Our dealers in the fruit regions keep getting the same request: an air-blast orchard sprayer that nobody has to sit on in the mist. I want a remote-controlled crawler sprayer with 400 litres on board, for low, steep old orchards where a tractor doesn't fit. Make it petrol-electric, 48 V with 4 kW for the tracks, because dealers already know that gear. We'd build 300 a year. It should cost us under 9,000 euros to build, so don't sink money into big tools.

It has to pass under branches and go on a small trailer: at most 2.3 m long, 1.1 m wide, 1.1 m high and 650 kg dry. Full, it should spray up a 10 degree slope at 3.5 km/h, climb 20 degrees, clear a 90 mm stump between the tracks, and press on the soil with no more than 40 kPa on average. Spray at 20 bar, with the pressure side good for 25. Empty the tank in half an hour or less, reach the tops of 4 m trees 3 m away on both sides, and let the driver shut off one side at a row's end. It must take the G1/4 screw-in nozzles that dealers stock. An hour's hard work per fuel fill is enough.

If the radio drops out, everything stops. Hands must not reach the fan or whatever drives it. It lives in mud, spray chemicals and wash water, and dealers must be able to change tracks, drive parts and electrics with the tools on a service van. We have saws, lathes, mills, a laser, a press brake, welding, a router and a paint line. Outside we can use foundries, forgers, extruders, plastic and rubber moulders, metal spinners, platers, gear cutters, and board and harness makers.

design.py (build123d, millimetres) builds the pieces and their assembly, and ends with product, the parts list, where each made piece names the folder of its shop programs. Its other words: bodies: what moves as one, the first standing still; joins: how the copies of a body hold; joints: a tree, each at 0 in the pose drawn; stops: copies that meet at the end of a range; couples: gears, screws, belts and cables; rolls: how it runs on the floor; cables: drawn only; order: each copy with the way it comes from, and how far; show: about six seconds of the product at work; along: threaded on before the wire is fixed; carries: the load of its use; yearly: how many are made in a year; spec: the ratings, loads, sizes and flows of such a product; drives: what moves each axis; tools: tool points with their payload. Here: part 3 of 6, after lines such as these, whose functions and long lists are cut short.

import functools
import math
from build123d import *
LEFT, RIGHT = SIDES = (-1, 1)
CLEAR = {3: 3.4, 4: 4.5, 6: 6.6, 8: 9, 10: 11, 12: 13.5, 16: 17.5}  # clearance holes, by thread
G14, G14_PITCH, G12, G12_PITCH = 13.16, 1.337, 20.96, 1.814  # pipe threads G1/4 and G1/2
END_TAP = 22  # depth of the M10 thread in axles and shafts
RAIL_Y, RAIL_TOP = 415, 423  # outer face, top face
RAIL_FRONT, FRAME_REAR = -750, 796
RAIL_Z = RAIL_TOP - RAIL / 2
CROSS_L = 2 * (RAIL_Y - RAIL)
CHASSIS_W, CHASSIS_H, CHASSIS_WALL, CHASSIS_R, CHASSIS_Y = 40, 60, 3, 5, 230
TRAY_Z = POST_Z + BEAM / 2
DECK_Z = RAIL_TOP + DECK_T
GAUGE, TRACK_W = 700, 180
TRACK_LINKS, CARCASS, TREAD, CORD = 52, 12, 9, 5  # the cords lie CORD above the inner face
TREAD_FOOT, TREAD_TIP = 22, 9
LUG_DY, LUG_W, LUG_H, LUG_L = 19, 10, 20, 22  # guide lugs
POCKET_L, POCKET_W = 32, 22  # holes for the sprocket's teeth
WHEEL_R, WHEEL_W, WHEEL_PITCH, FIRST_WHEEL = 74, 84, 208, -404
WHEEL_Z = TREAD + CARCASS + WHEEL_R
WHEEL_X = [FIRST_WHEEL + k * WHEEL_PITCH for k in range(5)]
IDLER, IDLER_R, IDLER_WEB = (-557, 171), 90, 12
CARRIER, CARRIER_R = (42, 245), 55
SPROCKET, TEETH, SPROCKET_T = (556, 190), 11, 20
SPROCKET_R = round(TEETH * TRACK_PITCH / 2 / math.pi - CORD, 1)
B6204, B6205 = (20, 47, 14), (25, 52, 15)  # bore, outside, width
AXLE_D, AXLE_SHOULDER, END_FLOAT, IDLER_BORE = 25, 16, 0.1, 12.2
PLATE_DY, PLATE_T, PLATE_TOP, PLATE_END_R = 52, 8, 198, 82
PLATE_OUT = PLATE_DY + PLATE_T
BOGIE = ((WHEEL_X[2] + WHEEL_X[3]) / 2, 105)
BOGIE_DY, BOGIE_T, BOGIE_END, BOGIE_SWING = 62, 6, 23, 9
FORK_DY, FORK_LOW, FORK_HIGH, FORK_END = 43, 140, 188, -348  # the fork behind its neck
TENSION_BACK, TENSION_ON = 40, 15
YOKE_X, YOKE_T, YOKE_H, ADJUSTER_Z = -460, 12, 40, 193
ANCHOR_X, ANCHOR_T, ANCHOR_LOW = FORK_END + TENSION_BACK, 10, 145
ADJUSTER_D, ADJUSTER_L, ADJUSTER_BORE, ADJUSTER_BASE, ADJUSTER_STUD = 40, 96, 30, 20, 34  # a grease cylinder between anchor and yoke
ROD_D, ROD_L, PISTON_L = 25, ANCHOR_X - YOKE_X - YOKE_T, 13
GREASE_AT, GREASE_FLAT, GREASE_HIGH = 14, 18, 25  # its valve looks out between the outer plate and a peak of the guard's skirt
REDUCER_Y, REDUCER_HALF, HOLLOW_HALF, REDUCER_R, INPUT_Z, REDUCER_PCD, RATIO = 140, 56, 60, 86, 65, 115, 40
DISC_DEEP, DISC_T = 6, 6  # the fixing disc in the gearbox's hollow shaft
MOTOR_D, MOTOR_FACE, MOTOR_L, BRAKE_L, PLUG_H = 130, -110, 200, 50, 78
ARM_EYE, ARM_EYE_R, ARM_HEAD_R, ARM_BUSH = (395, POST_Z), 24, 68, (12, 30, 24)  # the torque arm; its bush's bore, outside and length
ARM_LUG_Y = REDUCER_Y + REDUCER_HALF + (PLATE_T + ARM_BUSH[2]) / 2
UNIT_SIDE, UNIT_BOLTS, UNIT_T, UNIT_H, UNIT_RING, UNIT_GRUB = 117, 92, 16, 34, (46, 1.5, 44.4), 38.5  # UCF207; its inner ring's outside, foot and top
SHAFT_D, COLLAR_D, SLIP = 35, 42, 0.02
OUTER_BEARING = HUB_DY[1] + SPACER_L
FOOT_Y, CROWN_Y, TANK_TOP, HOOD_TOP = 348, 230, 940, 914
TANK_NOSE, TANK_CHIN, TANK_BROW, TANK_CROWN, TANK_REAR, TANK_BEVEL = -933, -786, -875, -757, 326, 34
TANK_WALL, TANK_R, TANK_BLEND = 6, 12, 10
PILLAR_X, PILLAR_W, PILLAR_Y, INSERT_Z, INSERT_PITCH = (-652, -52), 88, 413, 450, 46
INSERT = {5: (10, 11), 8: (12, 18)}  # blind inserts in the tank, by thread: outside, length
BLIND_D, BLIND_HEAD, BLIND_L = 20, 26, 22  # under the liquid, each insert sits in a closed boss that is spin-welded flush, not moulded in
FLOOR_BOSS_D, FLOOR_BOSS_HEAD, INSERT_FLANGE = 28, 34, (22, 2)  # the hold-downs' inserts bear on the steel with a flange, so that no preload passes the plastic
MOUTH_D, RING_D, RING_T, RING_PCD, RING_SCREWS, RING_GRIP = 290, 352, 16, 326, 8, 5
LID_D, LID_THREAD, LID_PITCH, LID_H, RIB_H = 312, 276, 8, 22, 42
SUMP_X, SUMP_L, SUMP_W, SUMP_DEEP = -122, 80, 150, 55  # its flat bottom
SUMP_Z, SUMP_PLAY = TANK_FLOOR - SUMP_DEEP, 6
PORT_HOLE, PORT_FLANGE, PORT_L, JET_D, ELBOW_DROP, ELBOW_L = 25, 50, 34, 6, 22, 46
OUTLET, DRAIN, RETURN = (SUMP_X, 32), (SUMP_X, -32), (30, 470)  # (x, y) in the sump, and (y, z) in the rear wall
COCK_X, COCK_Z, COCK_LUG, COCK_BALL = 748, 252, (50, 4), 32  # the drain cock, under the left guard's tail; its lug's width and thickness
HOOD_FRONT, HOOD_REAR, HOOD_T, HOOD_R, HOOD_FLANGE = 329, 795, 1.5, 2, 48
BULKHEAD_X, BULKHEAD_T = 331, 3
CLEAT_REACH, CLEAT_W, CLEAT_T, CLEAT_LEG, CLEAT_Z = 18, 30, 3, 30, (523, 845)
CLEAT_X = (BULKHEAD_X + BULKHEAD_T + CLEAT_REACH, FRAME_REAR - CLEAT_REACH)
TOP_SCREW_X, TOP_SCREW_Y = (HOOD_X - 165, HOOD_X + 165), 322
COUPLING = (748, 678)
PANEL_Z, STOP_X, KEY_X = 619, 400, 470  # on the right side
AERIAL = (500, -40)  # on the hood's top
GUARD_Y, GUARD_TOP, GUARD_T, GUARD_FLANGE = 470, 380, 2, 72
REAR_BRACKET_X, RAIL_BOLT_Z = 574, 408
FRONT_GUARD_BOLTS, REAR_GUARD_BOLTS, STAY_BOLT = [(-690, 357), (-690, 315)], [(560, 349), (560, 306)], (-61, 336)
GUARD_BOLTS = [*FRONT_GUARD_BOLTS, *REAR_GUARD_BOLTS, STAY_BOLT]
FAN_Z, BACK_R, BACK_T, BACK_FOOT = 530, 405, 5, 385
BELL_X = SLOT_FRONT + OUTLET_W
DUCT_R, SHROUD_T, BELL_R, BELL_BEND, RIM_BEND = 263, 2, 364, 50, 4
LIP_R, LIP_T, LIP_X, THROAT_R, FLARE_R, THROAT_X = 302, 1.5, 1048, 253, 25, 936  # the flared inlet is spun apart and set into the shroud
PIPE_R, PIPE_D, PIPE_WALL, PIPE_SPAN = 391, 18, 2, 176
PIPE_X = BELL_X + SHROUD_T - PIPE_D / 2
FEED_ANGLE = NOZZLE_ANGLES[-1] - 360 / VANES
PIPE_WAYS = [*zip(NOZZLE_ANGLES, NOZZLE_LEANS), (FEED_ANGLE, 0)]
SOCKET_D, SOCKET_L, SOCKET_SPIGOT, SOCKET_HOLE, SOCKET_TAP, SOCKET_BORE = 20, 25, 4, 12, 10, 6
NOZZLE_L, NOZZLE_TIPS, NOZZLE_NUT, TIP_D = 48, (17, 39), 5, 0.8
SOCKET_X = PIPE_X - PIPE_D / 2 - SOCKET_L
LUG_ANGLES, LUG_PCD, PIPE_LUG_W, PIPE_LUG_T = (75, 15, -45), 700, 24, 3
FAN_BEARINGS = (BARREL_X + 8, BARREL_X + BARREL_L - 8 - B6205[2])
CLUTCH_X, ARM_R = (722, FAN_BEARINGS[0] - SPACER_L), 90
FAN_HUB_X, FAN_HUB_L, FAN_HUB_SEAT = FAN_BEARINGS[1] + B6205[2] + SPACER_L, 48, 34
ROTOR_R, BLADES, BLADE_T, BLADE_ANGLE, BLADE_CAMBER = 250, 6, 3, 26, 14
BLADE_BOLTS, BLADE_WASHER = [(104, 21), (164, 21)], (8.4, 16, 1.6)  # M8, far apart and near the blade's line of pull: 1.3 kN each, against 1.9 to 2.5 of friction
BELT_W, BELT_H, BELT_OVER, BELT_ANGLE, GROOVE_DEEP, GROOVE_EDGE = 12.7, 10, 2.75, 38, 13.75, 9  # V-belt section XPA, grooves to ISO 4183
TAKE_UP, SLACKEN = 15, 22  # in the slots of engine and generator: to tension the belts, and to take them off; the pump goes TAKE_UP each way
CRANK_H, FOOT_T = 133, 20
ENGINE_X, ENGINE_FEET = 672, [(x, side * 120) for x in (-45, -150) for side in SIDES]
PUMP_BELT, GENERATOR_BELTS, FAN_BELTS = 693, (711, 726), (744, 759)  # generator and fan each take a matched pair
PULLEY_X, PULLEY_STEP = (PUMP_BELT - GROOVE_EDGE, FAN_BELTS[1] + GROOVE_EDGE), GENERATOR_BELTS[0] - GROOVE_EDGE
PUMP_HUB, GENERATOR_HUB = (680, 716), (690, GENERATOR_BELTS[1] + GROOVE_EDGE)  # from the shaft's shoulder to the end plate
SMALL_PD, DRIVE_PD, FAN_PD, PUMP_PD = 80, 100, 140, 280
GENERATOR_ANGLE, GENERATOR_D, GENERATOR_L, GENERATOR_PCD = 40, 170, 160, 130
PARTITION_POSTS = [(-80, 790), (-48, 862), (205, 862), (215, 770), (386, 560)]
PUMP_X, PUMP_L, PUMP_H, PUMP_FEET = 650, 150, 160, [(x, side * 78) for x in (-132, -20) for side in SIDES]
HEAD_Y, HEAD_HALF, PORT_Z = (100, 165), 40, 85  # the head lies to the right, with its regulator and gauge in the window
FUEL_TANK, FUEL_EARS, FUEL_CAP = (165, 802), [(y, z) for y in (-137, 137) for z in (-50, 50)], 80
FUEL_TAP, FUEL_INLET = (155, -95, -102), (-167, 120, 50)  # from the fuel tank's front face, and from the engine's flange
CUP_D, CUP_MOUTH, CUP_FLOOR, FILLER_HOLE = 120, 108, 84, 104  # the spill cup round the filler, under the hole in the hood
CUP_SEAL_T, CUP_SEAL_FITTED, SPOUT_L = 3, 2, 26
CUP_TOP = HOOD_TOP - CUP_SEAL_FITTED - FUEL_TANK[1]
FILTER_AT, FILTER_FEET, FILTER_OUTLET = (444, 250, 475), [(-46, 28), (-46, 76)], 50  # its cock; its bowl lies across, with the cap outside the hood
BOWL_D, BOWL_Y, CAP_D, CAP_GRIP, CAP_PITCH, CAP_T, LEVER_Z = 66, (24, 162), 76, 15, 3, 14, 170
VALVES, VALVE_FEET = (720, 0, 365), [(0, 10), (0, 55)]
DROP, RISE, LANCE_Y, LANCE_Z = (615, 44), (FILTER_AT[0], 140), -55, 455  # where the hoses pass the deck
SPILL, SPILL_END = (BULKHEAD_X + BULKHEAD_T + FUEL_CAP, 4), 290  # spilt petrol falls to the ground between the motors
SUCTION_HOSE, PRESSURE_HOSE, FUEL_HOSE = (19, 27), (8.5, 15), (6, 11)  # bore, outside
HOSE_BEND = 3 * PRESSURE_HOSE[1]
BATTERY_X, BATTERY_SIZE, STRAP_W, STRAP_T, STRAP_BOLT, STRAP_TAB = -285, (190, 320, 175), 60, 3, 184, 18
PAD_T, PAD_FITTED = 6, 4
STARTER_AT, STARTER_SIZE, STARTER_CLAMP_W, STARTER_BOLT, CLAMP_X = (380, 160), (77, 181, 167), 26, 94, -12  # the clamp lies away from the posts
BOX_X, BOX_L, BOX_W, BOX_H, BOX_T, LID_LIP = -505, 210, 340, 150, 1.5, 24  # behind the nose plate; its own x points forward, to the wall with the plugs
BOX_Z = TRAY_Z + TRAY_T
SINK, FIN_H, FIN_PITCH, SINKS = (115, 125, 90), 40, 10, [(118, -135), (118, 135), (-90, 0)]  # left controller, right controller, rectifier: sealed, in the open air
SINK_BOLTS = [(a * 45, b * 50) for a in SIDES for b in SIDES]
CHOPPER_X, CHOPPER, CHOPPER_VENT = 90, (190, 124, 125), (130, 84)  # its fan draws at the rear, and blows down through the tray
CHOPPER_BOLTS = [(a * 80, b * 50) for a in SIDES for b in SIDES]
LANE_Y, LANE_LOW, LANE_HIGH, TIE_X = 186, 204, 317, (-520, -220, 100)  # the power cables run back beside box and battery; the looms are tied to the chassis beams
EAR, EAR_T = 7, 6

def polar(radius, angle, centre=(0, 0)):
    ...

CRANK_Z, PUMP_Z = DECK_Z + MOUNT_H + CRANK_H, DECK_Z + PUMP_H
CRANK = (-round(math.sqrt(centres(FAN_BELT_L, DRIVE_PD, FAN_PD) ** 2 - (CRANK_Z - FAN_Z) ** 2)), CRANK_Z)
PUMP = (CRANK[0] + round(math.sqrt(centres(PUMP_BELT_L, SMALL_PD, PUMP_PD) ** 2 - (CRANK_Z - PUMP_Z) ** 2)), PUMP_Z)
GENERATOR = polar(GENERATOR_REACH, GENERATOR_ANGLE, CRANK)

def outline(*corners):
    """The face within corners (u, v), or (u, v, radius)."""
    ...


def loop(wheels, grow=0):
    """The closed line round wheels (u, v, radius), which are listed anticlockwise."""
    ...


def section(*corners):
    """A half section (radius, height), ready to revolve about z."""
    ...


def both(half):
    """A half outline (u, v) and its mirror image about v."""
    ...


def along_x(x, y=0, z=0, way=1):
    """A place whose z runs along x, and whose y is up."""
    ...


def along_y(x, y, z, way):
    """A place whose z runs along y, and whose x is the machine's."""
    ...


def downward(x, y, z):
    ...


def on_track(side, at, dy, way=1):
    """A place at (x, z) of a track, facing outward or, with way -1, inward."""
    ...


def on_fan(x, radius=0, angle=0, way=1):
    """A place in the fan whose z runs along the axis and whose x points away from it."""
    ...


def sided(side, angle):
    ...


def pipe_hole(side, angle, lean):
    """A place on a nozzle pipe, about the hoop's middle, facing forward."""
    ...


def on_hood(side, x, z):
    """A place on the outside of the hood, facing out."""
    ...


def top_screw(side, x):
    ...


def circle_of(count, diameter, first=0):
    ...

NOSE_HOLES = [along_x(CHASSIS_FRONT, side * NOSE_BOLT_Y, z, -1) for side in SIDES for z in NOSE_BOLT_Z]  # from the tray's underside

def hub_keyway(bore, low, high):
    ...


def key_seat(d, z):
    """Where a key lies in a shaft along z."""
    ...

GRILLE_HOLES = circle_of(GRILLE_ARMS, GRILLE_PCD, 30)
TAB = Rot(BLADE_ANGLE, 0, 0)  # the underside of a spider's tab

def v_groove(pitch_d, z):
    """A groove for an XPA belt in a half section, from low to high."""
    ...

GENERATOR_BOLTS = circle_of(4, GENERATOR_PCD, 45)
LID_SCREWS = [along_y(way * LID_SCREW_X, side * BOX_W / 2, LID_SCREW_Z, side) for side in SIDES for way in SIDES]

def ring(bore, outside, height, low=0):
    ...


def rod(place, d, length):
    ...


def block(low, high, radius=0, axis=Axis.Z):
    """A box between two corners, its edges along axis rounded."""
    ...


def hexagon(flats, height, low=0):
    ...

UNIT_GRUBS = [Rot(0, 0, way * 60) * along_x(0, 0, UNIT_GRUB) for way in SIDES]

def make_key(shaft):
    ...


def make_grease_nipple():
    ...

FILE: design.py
def make_cable_tie():
    """Round a chassis beam, and the looms on its inner face."""
    with BuildPart() as tie:
        with BuildSketch():
            with Locations((-5, 0)):
                RectangleRounded(CHASSIS_W + 13, CHASSIS_H + 3, CHASSIS_R + 1.5)
                RectangleRounded(CHASSIS_W + 10, CHASSIS_H, CHASSIS_R, mode=Mode.SUBTRACT)
            with Locations((0, -CHASSIS_H / 2 - 4)):
                Rectangle(10, 6)  # its head
        extrude(amount=3.8, both=True)
    return tie.part


def make_plug(size):
    """A bulkhead socket with its plug screwed on."""
    neck, r, length = size[0] / 2, size[1] / 2, size[2]
    with BuildPart() as plug:
        revolve(section((0, -10), (neck, -10), (neck, 0), (r, 0), (r, 4), (neck, 4), (neck, 8), (r, 8), (r, 0.55 * length), (neck, 0.6 * length), (neck, length, 3), (0, length)), Axis.Z)
    return plug.part


def make_v_belt(d1, d2, reach):
    narrow = BELT_W / 2 - BELT_H * math.tan(math.radians(BELT_ANGLE / 2))
    top = -d1 / 2 - BELT_OVER
    with BuildPart() as belt:
        sweep(section((top, -BELT_W / 2), (top, BELT_W / 2), (top + BELT_H, narrow), (top + BELT_H, -narrow)), loop([(0, 0, d1 / 2), (reach, 0, d2 / 2)]))
    return belt.part


def make_pulley(pitch_d, belts, ends, hub):
    """With a groove for each belt, the first at z = 0."""
    grooves, (low, high) = ([x - belts[0] for x in row] for row in (belts, ends))
    rim, bore, front, back = pitch_d / 2 + BELT_OVER, B6205[0] / 2, -GROOVE_EDGE, grooves[-1] + GROOVE_EDGE
    with BuildPart() as pulley:
        revolve(section((bore, front), (rim, front), *[c for z in grooves for c in v_groove(pitch_d, z)], (rim, back), (bore, back)), Axis.Z)
        add(ring(2 * bore, hub, high - low, low))
        add(hub_keyway(2 * bore, low, high), mode=Mode.SUBTRACT)
    return pulley.part


# Bought: tracks and their drives

TRACK_WHEELS = [(*SPROCKET, SPROCKET_R), (*CARRIER, CARRIER_R), (*IDLER, IDLER_R), (WHEEL_X[0], WHEEL_Z, WHEEL_R), (WHEEL_X[4], WHEEL_Z, WHEEL_R)]


def make_track():
    cord = loop(TRACK_WHEELS, CORD)
    start = cord.param_at_point((SPROCKET[0] + SPROCKET_R + CORD, SPROCKET[1], 0))

    def links(phase):  # x along the track, y inward from its inner face
        spots = [(start + (k + phase) / TRACK_LINKS) % 1 for k in range(TRACK_LINKS)]
        return [Plane(cord @ u, cord % u, (0, 0, 1)).location * Pos(0, CORD) for u in spots]

    with BuildPart() as track:
        with BuildSketch():
            add(Face(loop(TRACK_WHEELS, CARCASS), [loop(TRACK_WHEELS)]))
            with Locations(*links(0.5)):
                add(outline(*both([(TREAD_TIP / 2, -CARCASS - TREAD), (TREAD_FOOT / 2, 1 - CARCASS), (TREAD_FOOT / 2, 3 - CARCASS)])))
        extrude(amount=TRACK_W / 2, both=True)
        with BuildSketch(*[Plane.XY.offset(side * LUG_DY) for side in SIDES]):
            with Locations(*links(0.5)):
                add(outline(*both([(LUG_L / 2, -2), (LUG_L / 4, LUG_H)])))
        extrude(amount=LUG_W / 2, both=True)
        with Locations(*links(0)):
            Box(POCKET_L, 3 * CARCASS, POCKET_W, mode=Mode.SUBTRACT)
    return track.part


GREASE_PORT = along_y(0, GREASE_FLAT, -GREASE_AT, RIGHT)


def make_adjuster_barrel():
    """Along z, from the face that bears on the anchor; y is up."""
    room = TENSION_BACK + TENSION_ON + PISTON_L
    with BuildPart() as barrel:
        add([rod(Pos(0, 0, -ADJUSTER_L), ADJUSTER_D, ADJUSTER_L), rod(Pos(), 16, ADJUSTER_STUD)])
        add([rod(downward(0, 0, -ADJUSTER_BASE), ADJUSTER_BORE, room), rod(downward(0, 0, -ADJUSTER_BASE), ROD_D + 0.1, ADJUSTER_L)], mode=Mode.SUBTRACT)
        add([rod(GREASE_PORT, 24, 4), rod(GREASE_PORT * Pos(0, 0, -10), 10, 10), rod(downward(0, GREASE_FLAT - 8, -GREASE_AT), 3, ADJUSTER_BASE)], mode=Mode.SUBTRACT)
    return barrel.part


def make_adjuster_rod():
    head = ADJUSTER_BASE + TENSION_BACK
    with BuildPart() as piston:
        add([rod(downward(0, 0, -head), ADJUSTER_BORE - 0.1, PISTON_L), rod(downward(0, 0, -head), ROD_D, ROD_L - head), rod(downward(0, 0, -ROD_L), 16, YOKE_T - 1)])
    return piston.part


def make_grease_valve():
    """An elbow on the barrel's top, which is turned to face outward. A gun on its nipple tightens the track, and a turn of its hexagon slackens it."""
    high = GREASE_HIGH - GREASE_FLAT
    out = along_x(0, 0, high)
    with BuildPart() as valve:
        add([rod(Pos(0, 0, -6), 10, 6), rod(Pos(), 18, 2 * high + 1), rod(out, 13, 32), out * hexagon(17, 12, 30), out * Pos(0, 0, 42) * make_grease_nipple()])
    return valve.part


PINION_R, PINION_END, HOLLOW_D = 13, 20, 50
REDUCER_BOLTS = [along_y(x, side * REDUCER_HALF, z, side) for side in SIDES for x, z in circle_of(4, REDUCER_PCD, 45)]


def make_reducer_case():
    with BuildPart() as case:
        add(block((-REDUCER_R, 5 - REDUCER_HALF, -REDUCER_R), (REDUCER_R, REDUCER_HALF - 5, INPUT_Z + 42), 30, Axis.Y))
        add(rod(along_y(0, -REDUCER_HALF, 0, RIGHT), 2 * ARM_HEAD_R, 2 * REDUCER_HALF))
        add([rod(along_x(MOTOR_FACE, 0, INPUT_Z), MOTOR_D, 10), rod(along_x(MOTOR_FACE, 0, INPUT_Z), 80, 60)])
        add([rod(along_y(0, -REDUCER_HALF, 0, RIGHT), HOLLOW_D + 0.2, 2 * REDUCER_HALF), rod(along_y(0, -16, 0, RIGHT), 2 * (INPUT_Z - PINION_R) + 4, 32)], mode=Mode.SUBTRACT)
        add(rod(along_x(MOTOR_FACE, 0, INPUT_Z), 2 * PINION_R + 0.2, PINION_END - MOTOR_FACE + 0.2), mode=Mode.SUBTRACT)
        with Locations(*REDUCER_BOLTS):
            Hole(4, 16)
    return case.part


def make_reducer_wheel():
    """The hollow output shaft with its wheel, along z; a bolt draws the sprocket's shaft against its fixing disc."""
    with BuildPart() as wheel:
        add([ring(SHAFT_D, HOLLOW_D, 2 * HOLLOW_HALF, -HOLLOW_HALF), ring(SHAFT_D, 2 * (INPUT_Z - PINION_R) - 0.6, 31.6, -15.8), ring(10.5, SHAFT_D, DISC_T, DISC_DEEP - HOLLOW_HALF)])
        add(hub_keyway(SHAFT_D, DISC_DEEP + DISC_T - HOLLOW_HALF, HOLLOW_HALF), mode=Mode.SUBTRACT)
    return wheel.part


def make_motor_stator():
    """Along z from its flange."""
    with BuildPart() as motor:
        with BuildSketch():
            Circle(MOTOR_D / 2 - 7)
            with PolarLocations(MOTOR_D / 2 - 5, 16):
                Rectangle(9, 4)
        extrude(amount=MOTOR_L)
        add([rod(Pos(), MOTOR_D, 16), rod(Pos(0, 0, MOTOR_L - 20), MOTOR_D, 20), block((-24, 50, MOTOR_L - 70), (24, PLUG_H + 14, MOTOR_L - 20), 5)])  # with its socket
        add([rod(Pos(), 2 * PINION_R + 0.2, MOTOR_L), rod(Pos(0, 0, 29.8), 65, MOTOR_L - 59.6)], mode=Mode.SUBTRACT)
    return motor.part


def make_motor_rotor():
    with BuildPart() as rotor:
        add([rod(Pos(0, 0, MOTOR_FACE - PINION_END), 2 * PINION_R, PINION_END - MOTOR_FACE + MOTOR_L + 30), rod(Pos(0, 0, 30), 64, MOTOR_L - 60)])
    return rotor.part


def make_motor_brake():
    with BuildPart() as brake:
        revolve(section((PINION_R + 0.1, 0), (52, 0), (52, BRAKE_L, 6), (0, BRAKE_L), (0, 31), (PINION_R + 0.1, 31)), Axis.Z)
    return brake.part


# Bought: engine, about the middle of its flange

CYLINDER = Rot(65, 0, 0)  # it leans to the left, 25 degrees above level
SILENCER, SILENCER_R, THROTTLE = (-144, 210), 62, (-120, 20, 150)
STARTER, SOLENOID = (-190, 80, 112), (-178, 116, 124)  # the middles of their front faces
COVER_SCREWS, STUB, STUD_L = [CYLINDER * Pos(x, 20, 248) for x in (-163, -137)], along_x(40, -160, 178), 12
FUEL_PORT = Pos(FUEL_INLET) * along_y(0, -50, 0, RIGHT)


def make_engine_block():
    with BuildPart() as engine:
        add([rod(along_x(-190), 210, 182), rod(along_x(-8), 150, 6), block((-172, -138, -CRANK_H), (-23, 138, FOOT_T - CRANK_H), 14), block((-172, -80, -CRANK_H), (-23, 80, 0))])
        add([CYLINDER * block((-150, -42, 60), (-50, 42, 220), 20), CYLINDER * block((-180, -42, 220), (-50, 42, 248), 10)])
        add([CYLINDER * block((-170, -62, z), (-30, 62, z + 4), 20) for z in range(110, 210, 14)])
        add([rod(Pos(-70, SILENCER[0], 80), 36, SILENCER[1] - SILENCER_R - 80), rod(Pos(*THROTTLE) * Pos(0, 0, -50), 40, 50)])  # exhaust, throttle actuator
        add(barb(FUEL_PORT, FUEL_HOSE, 50))
        add(rod(FUEL_PORT * Pos(0, 0, 20), 4, 30), mode=Mode.SUBTRACT)
        add([rod(along_x(-180), 35.2, 180), rod(along_x(-130.2), 121, 60.4)], mode=Mode.SUBTRACT)
        with Locations(*[(x, y, FOOT_T - CRANK_H) for x, y in ENGINE_FEET]):
            Hole(CLEAR[10] / 2, FOOT_T)
        with Locations(*COVER_SCREWS):
            Hole(3, STUD_L)
    return engine.part


def make_starter_motor():
    """Its pinion works the flywheel's ring, under the cowl."""
    with BuildPart() as starter:
        add([rod(along_x(*STARTER), 70, 140), rod(along_x(*SOLENOID), 36, 60)])
        add(rod(along_x(-190), 210, 182), mode=Mode.SUBTRACT)
    return starter.part

def keyed_shaft(end, key, parts):
    """A unit's 25 mm shaft along z with its key, tapped M10 at the end; parts are (diameter, from, to)."""
    with BuildPart() as shaft:
        add([rod(Pos(0, 0, low), d, high - low) for d, low, high in [(B6205[0], parts[0][2], end), *parts]])
        add(key_seat(B6205[0], key) * make_key(B6205[0]))
        with Locations((0, 0, end)):
            Hole(5, END_TAP)
    return shaft.part


def make_crankshaft():
    return keyed_shaft(PULLEY_X[1] - 2 - ENGINE_X, sum(PULLEY_X) / 2 - ENGINE_X, [(35, -178, PULLEY_X[0] - ENGINE_X), (120, -130, -70)])


def make_engine_cowl():
    with BuildPart() as cowl:
        add([rod(along_x(-290), 256, 100), CYLINDER * block((-270, -62, 0), (-190, 62, 200), 24)])
        with Locations(*[along_x(-290, y, z, -1) for y, z in circle_of(10, 130)]):
            Hole(16, 6)  # cooling air
    return cowl.part


def make_air_cleaner():
    with BuildPart() as cleaner:
        add([block((-320, -180, 175), (-232, -50, 285), 22, Axis.X), rod(Pos(-250, -120, 125), 34, 55)])
        add(make_engine_cowl(), mode=Mode.SUBTRACT)
    return cleaner.part


def on_silencer(x, angle):
    """A place on its guard, that many degrees below the level."""
    return Pos(x, *SILENCER) * Rot(90 + angle, 0, 0) * Pos(0, 0, SILENCER_R)


SILENCER_STUDS = [on_silencer(x, angle) for x, angle in ((-186, -8), (-112, 30), (16, 32))]


def make_silencer():
    with BuildPart() as silencer:
        add(rod(along_x(-207, *SILENCER), 2 * SILENCER_R, 247))
        fillet(silencer.faces().filter_by(Axis.X).edges(), 12)
        with BuildSketch(*[on_silencer(-46, angle) for angle in (2, 12, 22, 32, 42)]):
            with GridLocations(16, 0, 7, 1):
                SlotOverall(10, 5)
        extrude(amount=-3, mode=Mode.SUBTRACT)
        add([rod(on_silencer(x, angle) * Pos(0, 0, -1) * along_x(0), 6, 24 - x) for x, angle in ((-96, -12), (-140, -36))])  # the guard's ribs
        add(along_x(-139, *SILENCER) * ring(SILENCER_R, 2 * SILENCER_R + 2, 3))  # and its seam
        add([on_silencer(-160, 28) * ring(30, 36, 20, -8), rod(STUB, 27, 42)])  # tail pipe, and the cleaning port
        with Locations(*SILENCER_STUDS):
            Hole(3, STUD_L)
    return silencer.part


def make_silencer_screw():
    with BuildPart() as screw:
        revolve(section((0, -STUD_L), (3, -STUD_L), (3, 0), (7, 0), (7, 1.5), (4, 5), (0, 5)), Axis.Z)
    return screw.part


def make_generator_stator():
    with BuildPart() as stator:
        with BuildSketch(Plane.XY.offset(-GENERATOR_L)):
            Circle(GENERATOR_D / 2 - 8)
            with PolarLocations(GENERATOR_D / 2 - 6, 18):
                Rectangle(11, 5)
        extrude(amount=GENERATOR_L)
        add([rod(Pos(0, 0, -22), GENERATOR_D, 22), rod(Pos(0, 0, -GENERATOR_L), GENERATOR_D, 18)])
        add([rod(Pos(0, 0, -150), 30.2, 150), rod(Pos(0, 0, -125.2), 91, 90.4)], mode=Mode.SUBTRACT)
        with Locations(*GENERATOR_BOLTS):
            Hole(5, 20)
    return stator.part


def make_generator_rotor():
    low, high = (x - ENGINE_X for x in GENERATOR_HUB)
    return keyed_shaft(high - 2, (low + high - 2) / 2, [(30, -148, low), (90, -125, -35)])


def make_clutch_pulley():
    (low, high), rim, bore = CLUTCH_X, FAN_PD / 2 + BELT_OVER, B6205[0] / 2
    with BuildPart() as clutch:
        revolve(section((bore, low), (56, low), (56, low + 9), (rim, low + 9), *v_groove(FAN_PD, FAN_BELTS[0]), *v_groove(FAN_PD, FAN_BELTS[1]), (rim, high - 6),
                        (48.5, high - 6), (48.5, high - 26), (23.9, high - 26), (23.9, high), (bore, high)), Axis.Z)
        add(hub_keyway(2 * bore, low, high), mode=Mode.SUBTRACT)
    return clutch.part


def make_clutch_coil():
    high = CLUTCH_X[1]
    with BuildPart() as coil:
        add([ring(48, 96, 26, high - 25.8), block((-14, 40, high - 4), (14, ARM_R + 14, high), 6), rod(Pos(0, ARM_R, high), 22, FRAME_REAR - high)])  # with its torque arm
        add(block((-8, -58, high - 4), (8, -40, high + 8)))  # socket
        with Locations((0, ARM_R, high)):
            Hole(CLEAR[10] / 2)
    return coil.part


SPOUT = along_y(FUEL_CAP, 2 - CUP_D / 2, CUP_FLOOR + 2, LEFT)


def make_fuel_tank():
    """From the middle of its front face."""
    tap, outlet, r = Pos(FUEL_TAP), Pos(FUEL_TAP) * along_y(0, 0, 0, LEFT), CUP_D / 2
    with BuildPart() as tank:
        add([block((0, -125, -77), (160, 125, 78), 22, Axis.X), block((0, -149, -62), (3, 149, 62), 8, Axis.X), rod(Pos(FUEL_CAP, 0, 78), 62, 30)])
        add(Pos(FUEL_CAP, 0) * revolve(section((30, 77), (r, 77), (r, CUP_TOP), (CUP_MOUTH / 2, CUP_TOP), (CUP_MOUTH / 2, CUP_TOP - 1), (r - 1, CUP_TOP - 1), (r - 1, CUP_FLOOR), (30, CUP_FLOOR)), Axis.Z, mode=Mode.PRIVATE))
        add([rod(tap * Pos(0, 0, -6), 9, 32), barb(outlet, FUEL_HOSE, 28), barb(SPOUT, FUEL_HOSE, SPOUT_L)])
        add([block((2, -123, -75), (158, 123, 76), 20, Axis.X), rod(tap * Pos(0, 0, -3), 4.5, 32), rod(outlet, 4, 28), rod(SPOUT * Pos(0, 0, -2), 4.5, SPOUT_L + 2)], mode=Mode.SUBTRACT)
        with Locations(*[along_x(3, y, z) for y, z in FUEL_EARS]):
            Hole(CLEAR[6] / 2, 3)
    return tank.part


# Bought: the liquid's way

BARB_L = 30


def barb(place, hose, length=BARB_L):
    return rod(place, hose[0], length)


def spin_weld(d, length):
    """A fitting whose flange is spin-welded on the tank from outside."""
    with BuildPart() as fitting:
        add([ring(15, PORT_HOLE - 0.2, TANK_WALL, -TANK_WALL), ring(15, PORT_FLANGE, 6), ring(15, d, length)])
    return fitting.part


def make_port():
    """An elbow, whose tail points to the rear."""
    tail = along_x(0, 0, ELBOW_DROP)
    with BuildPart() as elbow:
        add([spin_weld(PORT_HOLE, ELBOW_DROP + 12), rod(Pos(0, 0, ELBOW_DROP + 9), PORT_HOLE, 3), barb(tail, SUCTION_HOSE, ELBOW_L)])
        add([rod(Pos(), 15, ELBOW_DROP + 9), rod(tail, 14, ELBOW_L)], mode=Mode.SUBTRACT)
    return elbow.part


def make_agitator():
    """The pump's surplus leaves it at 12 m/s, forward along the tank's floor."""
    with BuildPart() as jet:
        add(spin_weld(SUCTION_HOSE[0], PORT_L))
        revolve(section((7.5, -TANK_WALL), (11, -TANK_WALL), (6, -30), (JET_D / 2, -30)), Axis.Z)
    return jet.part


COCK, COCK_NECK = along_y(0, 0, COCK_BALL, RIGHT), 16


def make_drain_body():
    """Along z, from the face that bears on its lug; y is up."""
    with BuildPart() as body:
        add([rod(downward(0, 0, 0), G12, COCK_NECK), barb(downward(0, 0, -COCK_NECK), SUCTION_HOSE), hexagon(30, 10), rod(Pos(0, 0, 10), 42, 2 * COCK_BALL - 20), barb(Pos(0, 0, 2 * COCK_BALL - 10), SUCTION_HOSE)])
        Hole(7)
        add([rod(COCK * Pos(0, 0, -11.1), 26.1, 22.2), rod(COCK, 10.1, 30)], mode=Mode.SUBTRACT)
    return body.part


def make_drain_cock():
    with BuildPart() as cock:
        add([rod(COCK * Pos(0, 0, -11), 26, 22), rod(COCK, 10, 24), COCK * block((-10, -7, 24), (45, 7, 32), 6)])
        add(rod(COCK * along_x(-15), 14, 30), mode=Mode.SUBTRACT)
    return cock.part


def blind_boss(d, head, insert):
    """Moulded round its insert; cone and shank are welded through the whole wall."""
    with BuildPart() as boss:
        revolve(section((0, 0), (0, -BLIND_L), (d / 2, -BLIND_L, 3), (d / 2, (d - head) / 2), (head / 2, 0)), Axis.Z)
        add(insert, mode=Mode.SUBTRACT)
        Hole(4, INSERT[8][1] - 1)
    return boss.part


def make_floor_insert():
    with BuildPart() as insert:
        add([make_tank_insert(8), ring(8, *INSERT_FLANGE, -INSERT_FLANGE[1])])
    return insert.part


def make_tank_insert(d):
    outside, length = INSERT[d]
    with BuildPart() as insert:
        add(rod(Pos(0, 0, -length), outside, length))
        add([ring(outside - 2, outside, 1, -z) for z in (2.5, 4.5)], mode=Mode.SUBTRACT)  # grooves that the plastic grips
        Hole(d / 2, length - 2)
    return insert.part


def make_lid_ring():
    with BuildPart() as body:
        revolve(section((LID_THREAD / 2, RING_T), (RING_D / 2, RING_T, 3), (RING_D / 2, 0), (MOUTH_D / 2 - 1, 0), (MOUTH_D / 2 - 1, -22), (LID_THREAD / 2 - 10, -22), (LID_THREAD / 2 - 10, -18), (LID_THREAD / 2, -18)), Axis.Z)
        with Locations(*[(x, y, RING_T) for x, y in circle_of(RING_SCREWS, RING_PCD)]):
            CounterBoreHole(2.75, 5, RING_T - RING_GRIP)
    return body.part


def make_lid():
    with BuildPart() as lid:
        revolve(section((0, LID_H), (90, LID_H, 200), (LID_D / 2, 8, 2), (LID_D / 2, 0), (LID_THREAD / 2, 0), (LID_THREAD / 2, -22), (LID_THREAD / 2 - 12, -22), (LID_THREAD / 2 - 12, 10), (88, LID_H - 4), (0, LID_H - 4)), Axis.Z)
        with PolarLocations(0, 4):  # grips
            add(extrude(Plane.XZ * outline((58, LID_H - 2), (88, LID_H - 2), (138, 9), (138, RIB_H - 12, 3), (58, RIB_H - 2, 3)), 6, both=True, mode=Mode.PRIVATE))
        Hole(2)  # vent
    return lid.part


def make_strainer():
    top = LID_THREAD / 2 - 1
    with BuildPart() as basket:
        revolve(section((top, 0), (top, 3), (top - 13, 3), (top - 33, -188), (0, -188), (0, -190), (top - 31, -190), (top - 11, 0)), Axis.Z)
        with PolarLocations(62, 8):
            Hole(18)  # windows of mesh
    return basket.part


FILTER_WAYS, BOWL = (along_y(0, 0, 0, LEFT), along_x(0, FILTER_OUTLET)), along_y(0, 0, 0, RIGHT)  # inlet, outlet; the bowl's axis


def make_filter_body():
    """About the middle of its cock. The liquid enters the screen from within, so that the dirt comes out with it."""
    foot, (near, mouth) = DECK_Z - FILTER_AT[2], BOWL_Y
    with BuildPart() as body:
        add([rod(Pos(0, 0, -24), 44, 54), rod(Pos(), 24, LEVER_Z - 1), rod(BOWL, 30, near), rod(BOWL * Pos(0, 0, near), BOWL_D, mouth - near)])
        add([block((-58, 16, foot), (24, 88, foot + 6), 10), block((-12, near, foot), (12, 80, 0)), barb(FILTER_WAYS[0], SUCTION_HOSE, 58), barb(FILTER_WAYS[1], SUCTION_HOSE, 66)])
        add([rod(BOWL * Pos(0, 0, -58), 15, 100), rod(BOWL * Pos(0, 0, near + 6), BOWL_D - 8, mouth), rod(FILTER_WAYS[1], 15, 66), rod(Pos(0, 0, -16.1), 32.1, 32.2), rod(Pos(), 14.1, LEVER_Z)], mode=Mode.SUBTRACT)
        with Locations(*[(x, y, foot + 6) for x, y in FILTER_FEET]):
            Hole(CLEAR[6] / 2, 6)
    return body.part


def make_filter_cock():
    with BuildPart() as cock:
        add([rod(Pos(0, 0, -16), 32, 32), rod(Pos(), 14, LEVER_Z), block((-8, -8, LEVER_Z), (8, 56, LEVER_Z + 16), 7)])
        add(rod(BOWL * Pos(0, 0, -20), 15, 40), mode=Mode.SUBTRACT)
    return cock.part


def make_filter_cap():
    """From the bowl's mouth; it carries the screen."""
    screen = BOWL_Y[1] - BOWL_Y[0] - 6
    with BuildPart() as cap:
        add([rod(Pos(), CAP_D, CAP_T), ring(BOWL_D, CAP_D, CAP_GRIP, -CAP_GRIP), ring(38, 42, screen, -screen)])
        with Locations(*[along_x(0, 0, -screen * k / 4) for k in (1, 2, 3)]):
            Cylinder(11, 44, mode=Mode.SUBTRACT)  # windows of mesh
        with Locations((0, 0, CAP_T)):
            with PolarLocations(CAP_D / 2 + 2, 12):
                Hole(4, CAP_T + CAP_GRIP)  # grips
    return cap.part


# The pump lies about its crank, at the case's rear face
HEAD_MIDDLE, PUMP_NOSE, COIL_L = round(sum(HEAD_Y) / 2), 28, 22
REGULATOR_X, GAUGE_X, SUCTION_X, CHAMBER_X = -131, -75, -50, DROP[0] - PUMP_X
GAUGE_AT = Pos(GAUGE_X, HEAD_MIDDLE + 6, 113)


def on_pump(x, y, z):
    return x + PUMP_X, y + PUMP[0], z + PUMP[1]


def make_pump_case():
    with BuildPart() as pump:
        add([block((-PUMP_L, -62, -62), (0, 62, 66), 36, Axis.X), block((-118, 0, -36), (-37, HEAD_Y[0], 30)), block((-140, -50, -PUMP_H), (18, 50, 0))])
        add([block((-PUMP_L, -110, -PUMP_H), (0, 110, 12 - PUMP_H), 10), rod(along_x(0), 130, 18), rod(along_x(0), 56, PUMP_NOSE), block((2, -74, -8), (16, 0, 8))])  # foot, bearing cover, the clutch's socket
        add([rod(along_x(-140), 30.2, 140 + PUMP_NOSE), rod(along_x(-120.2), 71, 90.4)], mode=Mode.SUBTRACT)
        with BuildSketch(Plane.XY.offset(-PUMP_H)):
            with Locations(*PUMP_FEET):
                SlotCenterToCenter(2 * TAKE_UP, CLEAR[10], rotation=90)  # to tension the belt
        extrude(amount=12, mode=Mode.SUBTRACT)
    return pump.part


def make_pump_head():
    regulator, chamber, suction = Pos(REGULATOR_X, HEAD_MIDDLE, HEAD_HALF), Pos(CHAMBER_X, HEAD_MIDDLE, HEAD_HALF), downward(SUCTION_X, HEAD_MIDDLE, 14 - HEAD_HALF)
    bypass, delivery = (along_y(x, HEAD_MIDDLE, PORT_Z, LEFT) for x in (REGULATOR_X, CHAMBER_X))
    with BuildPart() as head:
        add(block((-PUMP_L, HEAD_Y[0], -HEAD_HALF), (0, HEAD_Y[1], HEAD_HALF), 10, Axis.X))
        add([rod(regulator, 34, 80), rod(regulator * Pos(0, 0, 80), 44, 24), rod(chamber, 46, 80), rod(GAUGE_AT * downward(0, 0, 0), 22, 80)])  # regulator, its knob, air chamber, the gauge's pipe
        add([barb(suction, SUCTION_HOSE, 14 + BARB_L), barb(delivery, PRESSURE_HOSE, 22 + BARB_L), barb(bypass, SUCTION_HOSE, 11 + BARB_L)])
        add([block((14 - PUMP_L, HEAD_Y[0] + 12, 14 - HEAD_HALF), (-14, HEAD_Y[1] - 12, HEAD_HALF - 14)), rod(suction, 15, 70), rod(delivery, 6, 70), rod(bypass, 15, 70)], mode=Mode.SUBTRACT)  # valves and plungers
        add([rod(place * Pos(0, 0, -20), d, PORT_Z - HEAD_HALF + 25) for place, d in ((regulator, 4), (chamber, 12))], mode=Mode.SUBTRACT)
        add([rod(GAUGE_AT * downward(0, 0, 0), d, length) for d, length in ((G14, 14), (4, 100))], mode=Mode.SUBTRACT)
    return head.part


def make_pump_crank():
    low, high = (x - PUMP_X for x in PUMP_HUB)
    return keyed_shaft(high - 2, (low + high - 2) / 2, [(30, -138, low), (70, -120, -30)])


def make_pump_coil():
    return ring(48, 100, COIL_L, PUMP_NOSE)


def make_pump_pulley():
    """With the clutch's armature; the belt lies at z = 0."""
    coil = PUMP_X + PUMP_NOSE + COIL_L - PUMP_BELT + 0.3
    with BuildPart() as pulley:
        add([make_pulley(PUMP_PD, [PUMP_BELT], PUMP_HUB, 46), ring(46, 120, 12, coil)])
        add(ring(47.6, 101, 20, coil - 20), mode=Mode.SUBTRACT)
        with PolarLocations(93, 6):
            Hole(28)
    return pulley.part


def make_gauge():
    with BuildPart() as gauge:
        add([rod(Pos(0, 0, -11), G14, 11), block((-7, -7, 0), (7, 7, 14)), rod(along_y(0, -9.5, 40.5, RIGHT), 62, 27.5)])
    return gauge.part


def make_valve_bank():
    """About the middle of its manifold."""
    inlet, lance, top = along_x(0, DROP[1], 0, -1), Pos(0, LANCE_Y, 0), RAIL_TOP - VALVES[2]
    outlets = [along_y(0, 0, 0, side) for side in SIDES]
    with BuildPart() as valves:
        add([block((-18, -72, -18), (18, 72, 18), 4, Axis.Y), block((-12, -2, 0), (12, 67, top)), *[rod(downward(0, side * 36, -18), 40, 52) for side in SIDES], rod(along_x(0), 22, 46)])  # with its foot, two coils and the pressure switch
        add([barb(inlet, PRESSURE_HOSE, 44), barb(lance, PRESSURE_HOSE, 44), *[barb(place, PRESSURE_HOSE, 98) for place in outlets]])
        add([rod(inlet, 6, 44), rod(lance, 6, 44), rod(along_y(0, -98, 0, RIGHT), 6.5, 196)], mode=Mode.SUBTRACT)
        with Locations(*[(x, y, top) for x, y in VALVE_FEET]):
            Hole(3, 14)
    return valves.part


def make_nozzle():
    """Two tips point along x. The body turns in its G1/4 socket until they aim outward, and the nut then locks and seals it."""
    tips = [along_x(0, 0, z) for z in NOZZLE_TIPS]
    with BuildPart() as nozzle:
        add([rod(Pos(0, 0, 2 - SOCKET_TAP), G14, SOCKET_TAP + 8), rod(Pos(0, 0, 8), 15, NOZZLE_L - 8)])
        for tip in tips:
            add([rod(tip, 13, 10), tip * hexagon(19, 10, 9), rod(tip, 11, 21)])
        add([rod(Pos(0, 0, -SOCKET_TAP), 5, SOCKET_TAP + NOZZLE_TIPS[1] + 4), *[rod(tip, 4, 19) for tip in tips], *[rod(tip, TIP_D, 21) for tip in tips]], mode=Mode.SUBTRACT)
    return nozzle.part


def make_feed_barb():
    with BuildPart() as fitting:
        add([rod(Pos(0, 0, 1 - SOCKET_TAP), G14, SOCKET_TAP), hexagon(17, 6), barb(Pos(), PRESSURE_HOSE, 32)])
        Hole(3)
    return fitting.part


def panel_part(d, depth, head):
    """What stands in a panel's hole: a threaded neck under a turned head."""
    with BuildPart() as body:
        revolve(section((0, -depth), (d / 2, -depth), (d / 2, 0), *head), Axis.Z)
    return body.part


def make_lance_coupling():
    elbow = Pos(0, 0, 12) * Rot(0, 0, 40) * Rot(0, 52, 0)
    with BuildPart() as coupling:
        add([panel_part(16, 10, [(14, 0), (14, 22, 8), (0, 22)]), barb(Pos(0, 0, -36), PRESSURE_HOSE)])
        add([rod(elbow, 16, 22), elbow * hexagon(21, 7, 11), rod(elbow * Pos(0, 0, 20), 22, 14)])
        add([rod(Pos(0, 0, -36), 6, 46), rod(elbow * Pos(0, 0, 22), 13, 12)], mode=Mode.SUBTRACT)  # shut until a lance is plugged in
    return coupling.part


FEED = polar(PIPE_R, FEED_ANGLE, (0, FAN_Z))
LANCE_START = on_hood(LEFT, *COUPLING) * Pos(0, 0, -12)
FUEL_PLACE = Pos(BULKHEAD_X + BULKHEAD_T, *FUEL_TANK)
FUEL_FROM, FUEL_TO, SPILL_FROM = FUEL_PLACE.position + FUEL_TAP, Vector(ENGINE_X, *CRANK) + FUEL_INLET, (FUEL_PLACE * SPOUT * Pos(0, 0, 4)).position
DRAIN_PLACE = along_y(COCK_X, -CHASSIS_Y - CHASSIS_W / 2 - COCK_LUG[1], COCK_Z, LEFT)
ELBOW_X, ELBOW_Z, DRAIN_Y = SUMP_X + ELBOW_L - 24, SUMP_Z - ELBOW_DROP, -55
HOSES = {  # bore and outside, bend radius, points
    "Tank hose": (SUCTION_HOSE, 42, [(ELBOW_X, OUTLET[1], ELBOW_Z), (370, OUTLET[1], ELBOW_Z), (*RISE, ELBOW_Z), (*RISE, FILTER_AT[2]), (FILTER_AT[0], FILTER_AT[1] - 32, FILTER_AT[2])]),
    "Drain hose": (SUCTION_HOSE, 42, [(ELBOW_X, DRAIN[1], ELBOW_Z), (220, DRAIN[1], ELBOW_Z), (320, DRAIN_Y, COCK_Z), (COCK_X, DRAIN_Y, COCK_Z), tuple((DRAIN_PLACE * Pos(0, 0, -COCK_NECK - 4)).position)]),
    "Suction hose": (SUCTION_HOSE, 42, [*[(x, FILTER_AT[1] + FILTER_OUTLET, FILTER_AT[2]) for x in (FILTER_AT[0] + 40, 540)],
                                        on_pump(SUCTION_X, HEAD_MIDDLE, FILTER_AT[2] - PUMP_Z), on_pump(SUCTION_X, HEAD_MIDDLE, -HEAD_HALF - 3)]),
    "Return hose": (SUCTION_HOSE, 42, [(TANK_REAR + 12, *RETURN), (PUMP_X + REGULATOR_X, *RETURN), on_pump(REGULATOR_X, RETURN[0] - PUMP[0], PORT_Z), on_pump(REGULATOR_X, HEAD_MIDDLE - 21, PORT_Z)]),
    "Delivery hose": (PRESSURE_HOSE, HOSE_BEND, [on_pump(CHAMBER_X, HEAD_MIDDLE - 26, PORT_Z), (*DROP, PUMP_Z + PORT_Z), (*DROP, VALVES[2]), (VALVES[0] - 21, DROP[1], VALVES[2])]),
    "Lance hose": (PRESSURE_HOSE, HOSE_BEND, [(VALVES[0], LANCE_Y, VALVES[2] + 21), (VALVES[0], LANCE_Y, LANCE_Z), (VALVES[0], -330, LANCE_Z), (COUPLING[0], -330, 560),
                                       tuple((LANCE_START * Pos(0, 0, -75)).position), tuple(LANCE_START.position)]),
    **{f"{name} feed hose": (PRESSURE_HOSE, HOSE_BEND, [(VALVES[0], side * 75, VALVES[2]), (VALVES[0], side * FEED[0], VALVES[2]), (VALVES[0], side * FEED[0], FEED[1]), (SOCKET_X - 9, side * FEED[0], FEED[1])])
       for side, name in zip(SIDES, ("Left", "Right"))},
    "Fuel hose": (FUEL_HOSE, 30, [tuple(end + (0, dy, 0)) for end, dy in ((FUEL_FROM, -8), (FUEL_FROM, -60), (FUEL_TO, 34), (FUEL_TO, -20))]),
    "Spill hose": (FUEL_HOSE, 33, [tuple(SPILL_FROM), (*SPILL, SPILL_FROM.Z), (*SPILL, SPILL_END)]),
}
HOSE_ENDS = {"Tank hose": ("Tank port-1", "Filter body-1"), "Drain hose": ("Tank port-2", "Drain cock body-1"), "Suction hose": ("Filter body-1", "Pump head-1"), "Return hose": ("Agitator jet-1", "Pump head-1"),
             "Delivery hose": ("Pump head-1", "Valve bank-1"), "Lance hose": ("Valve bank-1", "Lance coupling-1"), "Left feed hose": ("Valve bank-1", "Feed barb-1"), "Right feed hose": ("Valve bank-1", "Feed barb-2"),
             "Fuel hose": ("Fuel tank-1", "Engine block-1"), "Spill hose": ("Fuel tank-1",)}


def make_hose(name):
    """From its first point."""
    (bore, outside), radius, points = HOSES[name]
    points = [Vector(p) - Vector(points[0]) for p in points]
    with BuildPart() as hose:
        with BuildLine() as path:
            FilletPolyline(points, radius=radius) if radius else Line(*points)
        with BuildSketch(Plane((0, 0, 0), z_dir=points[1])):
            Circle(outside / 2)
            Circle(bore / 2, mode=Mode.SUBTRACT)
        sweep(path=path.wire())
    return hose.part


def hose_ends(name):
    """Where its clips lie."""
    points = HOSES[name][2]
    return [Plane(end, z_dir=Vector(before) - Vector(end)).location * Pos(0, 0, 6) for end, before in (points[:2], points[:-3:-1])[:len(HOSE_ENDS[name])]]


def make_hose_clip(hose):
    with BuildPart() as clip:
        add([ring(hose[1], hose[1] + 1.6, 9), block((hose[1] / 2 + 0.3, -6, 0), (hose[1] / 2 + 6, 6, 9))])
    return clip.part


# Bought: electrics


def battery_case(size):
    length, width, height = size
    with BuildPart() as case:
        add(block((-length / 2, -width / 2, 0), (length / 2, width / 2, height), 8))
        fillet(case.faces().sort_by(Axis.Z)[-1].edges(), 4)
    return case.part


TERMINAL_X = (-80, -4)


def on_battery(low, high, inset=0):
    """A block on its right side, by its heights from the lead."""
    return block((TERMINAL_X[0] + inset, BATTERY_SIZE[1] / 2, LANE_HIGH - BOX_Z + low), (TERMINAL_X[1] - inset, LANE_Y + 11, LANE_HIGH - BOX_Z + high), 4, Axis.Y)


def make_battery():
    with BuildPart() as battery:
        add([battery_case(BATTERY_SIZE), on_battery(-56, 12)])  # with the cover of its terminals; their lead's plug, at the nose, is the isolator
        add(make_fuse_holder(), mode=Mode.SUBTRACT)
    return battery.part


def make_fuse_holder():
    """It sits in the cover, between the battery's plus terminal and the lead."""
    return on_battery(-50, -18, 6)


STARTER_POSTS = [Pos(26, side * 72, STARTER_SIZE[2]) for side in SIDES]  # plus, minus


def make_starter_battery():
    with BuildPart() as battery:
        add([battery_case(STARTER_SIZE), *[rod(place, 14, 6) for place in STARTER_POSTS]])
    return battery.part


def make_terminal_boot():
    """It grips the post and covers the lugs; the leads leave to the rear."""
    with BuildPart() as boot:
        add(block((-12, -12, 0), (20, 12, 17), 4, Axis.X))
        add([rod(Pos(), 13.5, 6), block((-9, -9, 5), (20, 9, 15), 3, Axis.X)], mode=Mode.SUBTRACT)
    return boot.part


def make_foam_pad(length):
    """It hangs under z = 0."""
    return block((5 - STRAP_W / 2, -length / 2, -PAD_T), (STRAP_W / 2 - 5, length / 2, 0))


def make_module(size):
    length, width, height = size
    with BuildPart() as module:
        add([block((-length / 2, -width / 2, 0), (length / 2, width / 2, height), 4), block((-length / 2 - 2 * EAR, -10, 0), (length / 2 + 2 * EAR, 10, EAR_T), 3)])
        with Locations(*[(way * (length / 2 + EAR), 0, EAR_T) for way in SIDES]):
            Hole(CLEAR[4] / 2, EAR_T)
    return module.part


def make_finned_module():
    """A sealed case, with its sockets on the spine between the fins."""
    length, width, height = SINK
    with BuildPart() as module:
        add(block((-length / 2, -width / 2, 0), (length / 2, width / 2, height), 3))
        with Locations(*[(0, side * k * FIN_PITCH, height) for side in SIDES for k in (1.6, 2.6, 3.6, 4.6, 5.6)]):
            Box(length, 0.7 * FIN_PITCH, 2 * FIN_H, mode=Mode.SUBTRACT)
        with Locations(*[downward(x, y, 0) for x, y in SINK_BOLTS]):
            Hole(3, 12)
    return module.part


def make_chopper():
    length, width, height = CHOPPER
    with BuildPart() as case:
        add(block((-length / 2, -width / 2, 0), (length / 2, width / 2, height), 3))
        add(block((-CHOPPER_VENT[0] / 2, 3 - width / 2, 2), (CHOPPER_VENT[0] / 2, width / 2 - 3, height - 3)), mode=Mode.SUBTRACT)
        add(rod(along_x(0, 0, height / 2 + 2), 110, length / 2 - 2), mode=Mode.SUBTRACT)
        with GridLocations(10, 0, CHOPPER_VENT[0] // 10 - 1, 1):
            Box(7, CHOPPER_VENT[1] - 4, 6, mode=Mode.SUBTRACT)
        with BuildSketch(along_x(length / 2, 0, height / 2 + 2)):
            with GridLocations(10, 0, 10, 1):
                Rectangle(7, height)
            Circle(52, mode=Mode.INTERSECT)
        extrude(amount=-3, mode=Mode.SUBTRACT)
        with Locations(*[downward(x, y, 0) for x, y in CHOPPER_BOLTS]):
            Hole(3, 12)
    return case.part


def make_stop_button():
    return panel_part(22, 13, [(14.75, 0), (14.75, 11), (9, 11), (9, 20), (20, 20), (20, 39, 9), (0, 39)])


def make_key_switch():
    with BuildPart() as switch:
        add([panel_part(22, 13, [(15, 0), (15, 9, 2), (0, 9)]), block((-10, -1.5, 9), (10, 1.5, 40), 1)])
    return switch.part


def make_contact_block():
    with BuildPart() as contacts:
        add([ring(22, 29, 13), block((-11, -19, 13), (11, 19, 45), 2)])
    return contacts.part


def make_aerial():
    return panel_part(16, 10, [(34, 0), (32, 11, 5), (0, 11)])


# Where the copies lie: the left side's first, then the right side's

BOGIE_WHEELS = (2, 3)
ROLLERS = [*[((x, WHEEL_Z), BOGIE_DY + BOGIE_T if k in BOGIE_WHEELS else PLATE_OUT) for k, x in enumerate(WHEEL_X)], (IDLER, FORK_DY + PLATE_T), (CARRIER, PLATE_OUT)]
AXLE_ENDS = [*ROLLERS, (BOGIE, BOGIE_DY + BOGIE_T)]
WHEEL_BEARINGS = [on_track(side, at, way * AXLE_SHOULDER, way) for side in SIDES for at, _ in ROLLERS for way in SIDES]
FLANGE_UNITS = [on_track(side, SPROCKET, -PLATE_OUT, -1) for side in SIDES]
UNIT_HOLES = [place * Pos(a * UNIT_BOLTS / 2, b * UNIT_BOLTS / 2) for place in FLANGE_UNITS for a in SIDES for b in SIDES]
GRUBS = [place * grub * Pos(0, 0, (SHAFT_D - SLIP) / 2 + 8) for place in FLANGE_UNITS for grub in UNIT_GRUBS]
ARM_EYES = [along_y(ARM_EYE[0], side * ARM_LUG_Y, ARM_EYE[1], side) for side in SIDES]
OUTER_BEARINGS = [on_track(side, SPROCKET, OUTER_BEARING) for side in SIDES]
FAN_BEARING_PLACES = [on_fan(x) for x in FAN_BEARINGS]
DRIVES = [Pos(SPROCKET[0], side * REDUCER_Y, SPROCKET[1]) for side in SIDES]
MOTORS = [place * along_x(MOTOR_FACE, 0, INPUT_Z, -1) for place in DRIVES]
ADJUSTERS = [along_x(ANCHOR_X, side * GAUGE / 2, ADJUSTER_Z) for side in SIDES]
NOSE_BOLTS = [Pos(0, 0, TRAY_Z) * place for place in NOSE_HOLES]
ENGINE, PUMP_PLACE, BOX_PLACE = Pos(ENGINE_X, *CRANK), Pos(PUMP_X, *PUMP), Pos(BOX_X, 0, BOX_Z) * Rot(0, 0, 180)
LID_SCREW_PLACES = [BOX_PLACE * place for place in LID_SCREWS]
FILTER, GENERATOR_PLACE, STARTER_PLACE = Pos(FILTER_AT), along_x(ENGINE_X, *GENERATOR) * Rot(0, 0, GENERATOR_ANGLE), Pos(*STARTER_AT, DECK_Z)
POSTS, FILTER_MOUTH = [along_x(FRAME_REAR, y, z, -1) for y, z in PARTITION_POSTS], FILTER * BOWL * Pos(0, 0, BOWL_Y[1])
MOUNTS = [(ENGINE_X + x, CRANK[0] + y) for x, y in ENGINE_FEET]
ARMS = [on_fan(FAN_HUB_X + FAN_HUB_SEAT, 0, k * 360 / BLADES) * TAB for k in range(BLADES)]

BLADE_HOLES = [arm * Pos(u, v) for arm in ARMS for u, v in BLADE_BOLTS]
SOCKETS = [on_fan(PIPE_X) * pipe_hole(side, *way) * Pos(0, 0, SOCKET_L) for side in SIDES for way in PIPE_WAYS]
LUGS = [on_fan(BELL_X + SHROUD_T, LUG_PCD / 2, sided(side, angle)) for side in SIDES for angle in LUG_ANGLES]
GRILLE_BOLTS = [on_fan(LIP_X) * Pos(x, y) for x, y in GRILLE_HOLES]
PANEL_SCREWS = [on_hood(side, x, z) for x in CLEAT_X for side in SIDES for z in CLEAT_Z]
TOP_SCREWS = [top_screw(side, x) for side in SIDES for x in TOP_SCREW_X]
RAIL_BOLTS = [along_y(REAR_BRACKET_X + way * INSERT_PITCH / 2, side * RAIL_Y, RAIL_BOLT_Z, side) for side in SIDES for way in SIDES]
GUARD_HOLES = [(along_y(x, side * GUARD_Y, z, side), (x, z) == STAY_BOLT) for side in SIDES for x, z in GUARD_BOLTS]
SWITCHES = [on_hood(RIGHT, x, PANEL_Z) for x in (STOP_X, KEY_X)]
BULKHEAD_PARTS = [on_hood(LEFT, *COUPLING), Pos(*AERIAL, HOOD_TOP + HOOD_T)]
SHAFT_ENDS = [*[on_track(side, SPROCKET, OUTER_BEARING + B6205[2]) for side in SIDES], on_fan(FAN_HUB_X + FAN_HUB_L), on_fan(CLUTCH_X[0], way=-1),
              along_x(PULLEY_X[1], *CRANK), along_x(PUMP_HUB[1], *PUMP), along_x(GENERATOR_HUB[1], *GENERATOR)]
HOLLOW_ENDS = [along_y(SPROCKET[0], side * (REDUCER_Y - HOLLOW_HALF + DISC_DEEP), SPROCKET[1], -side) for side in SIDES]
WIDE_HOSES, NARROW_HOSES, FUEL_HOSES = ([name for name, row in HOSES.items() if row[0] == size] for size in (SUCTION_HOSE, PRESSURE_HOSE, FUEL_HOSE))
FUEL_STUDS = [along_x(BULKHEAD_X, FUEL_TANK[0] + y, FUEL_TANK[1] + z) for y, z in FUEL_EARS]
NOZZLES = SOCKETS[:6] + SOCKETS[7:13]
FLIP = Rot(180, 0, 0)


def lifted(places, by):
    return [place * Pos(0, 0, by) for place in places]


def behind(places, by):
    """Turned round, that far under places."""
    return [place * Pos(0, 0, -by) * FLIP for place in places]


def belt_place(x, to):
    return along_x(x, *CRANK) * Rot(0, 0, math.degrees(math.atan2(to[1] - CRANK[1], to[0] - CRANK[0])))


def across(x):
    return along_y(x, -CROSS_L / 2, RAIL_Z, RIGHT) * Rot(0, 0, 90)


def all_at(places, piece):
    return [place * piece for place in places]
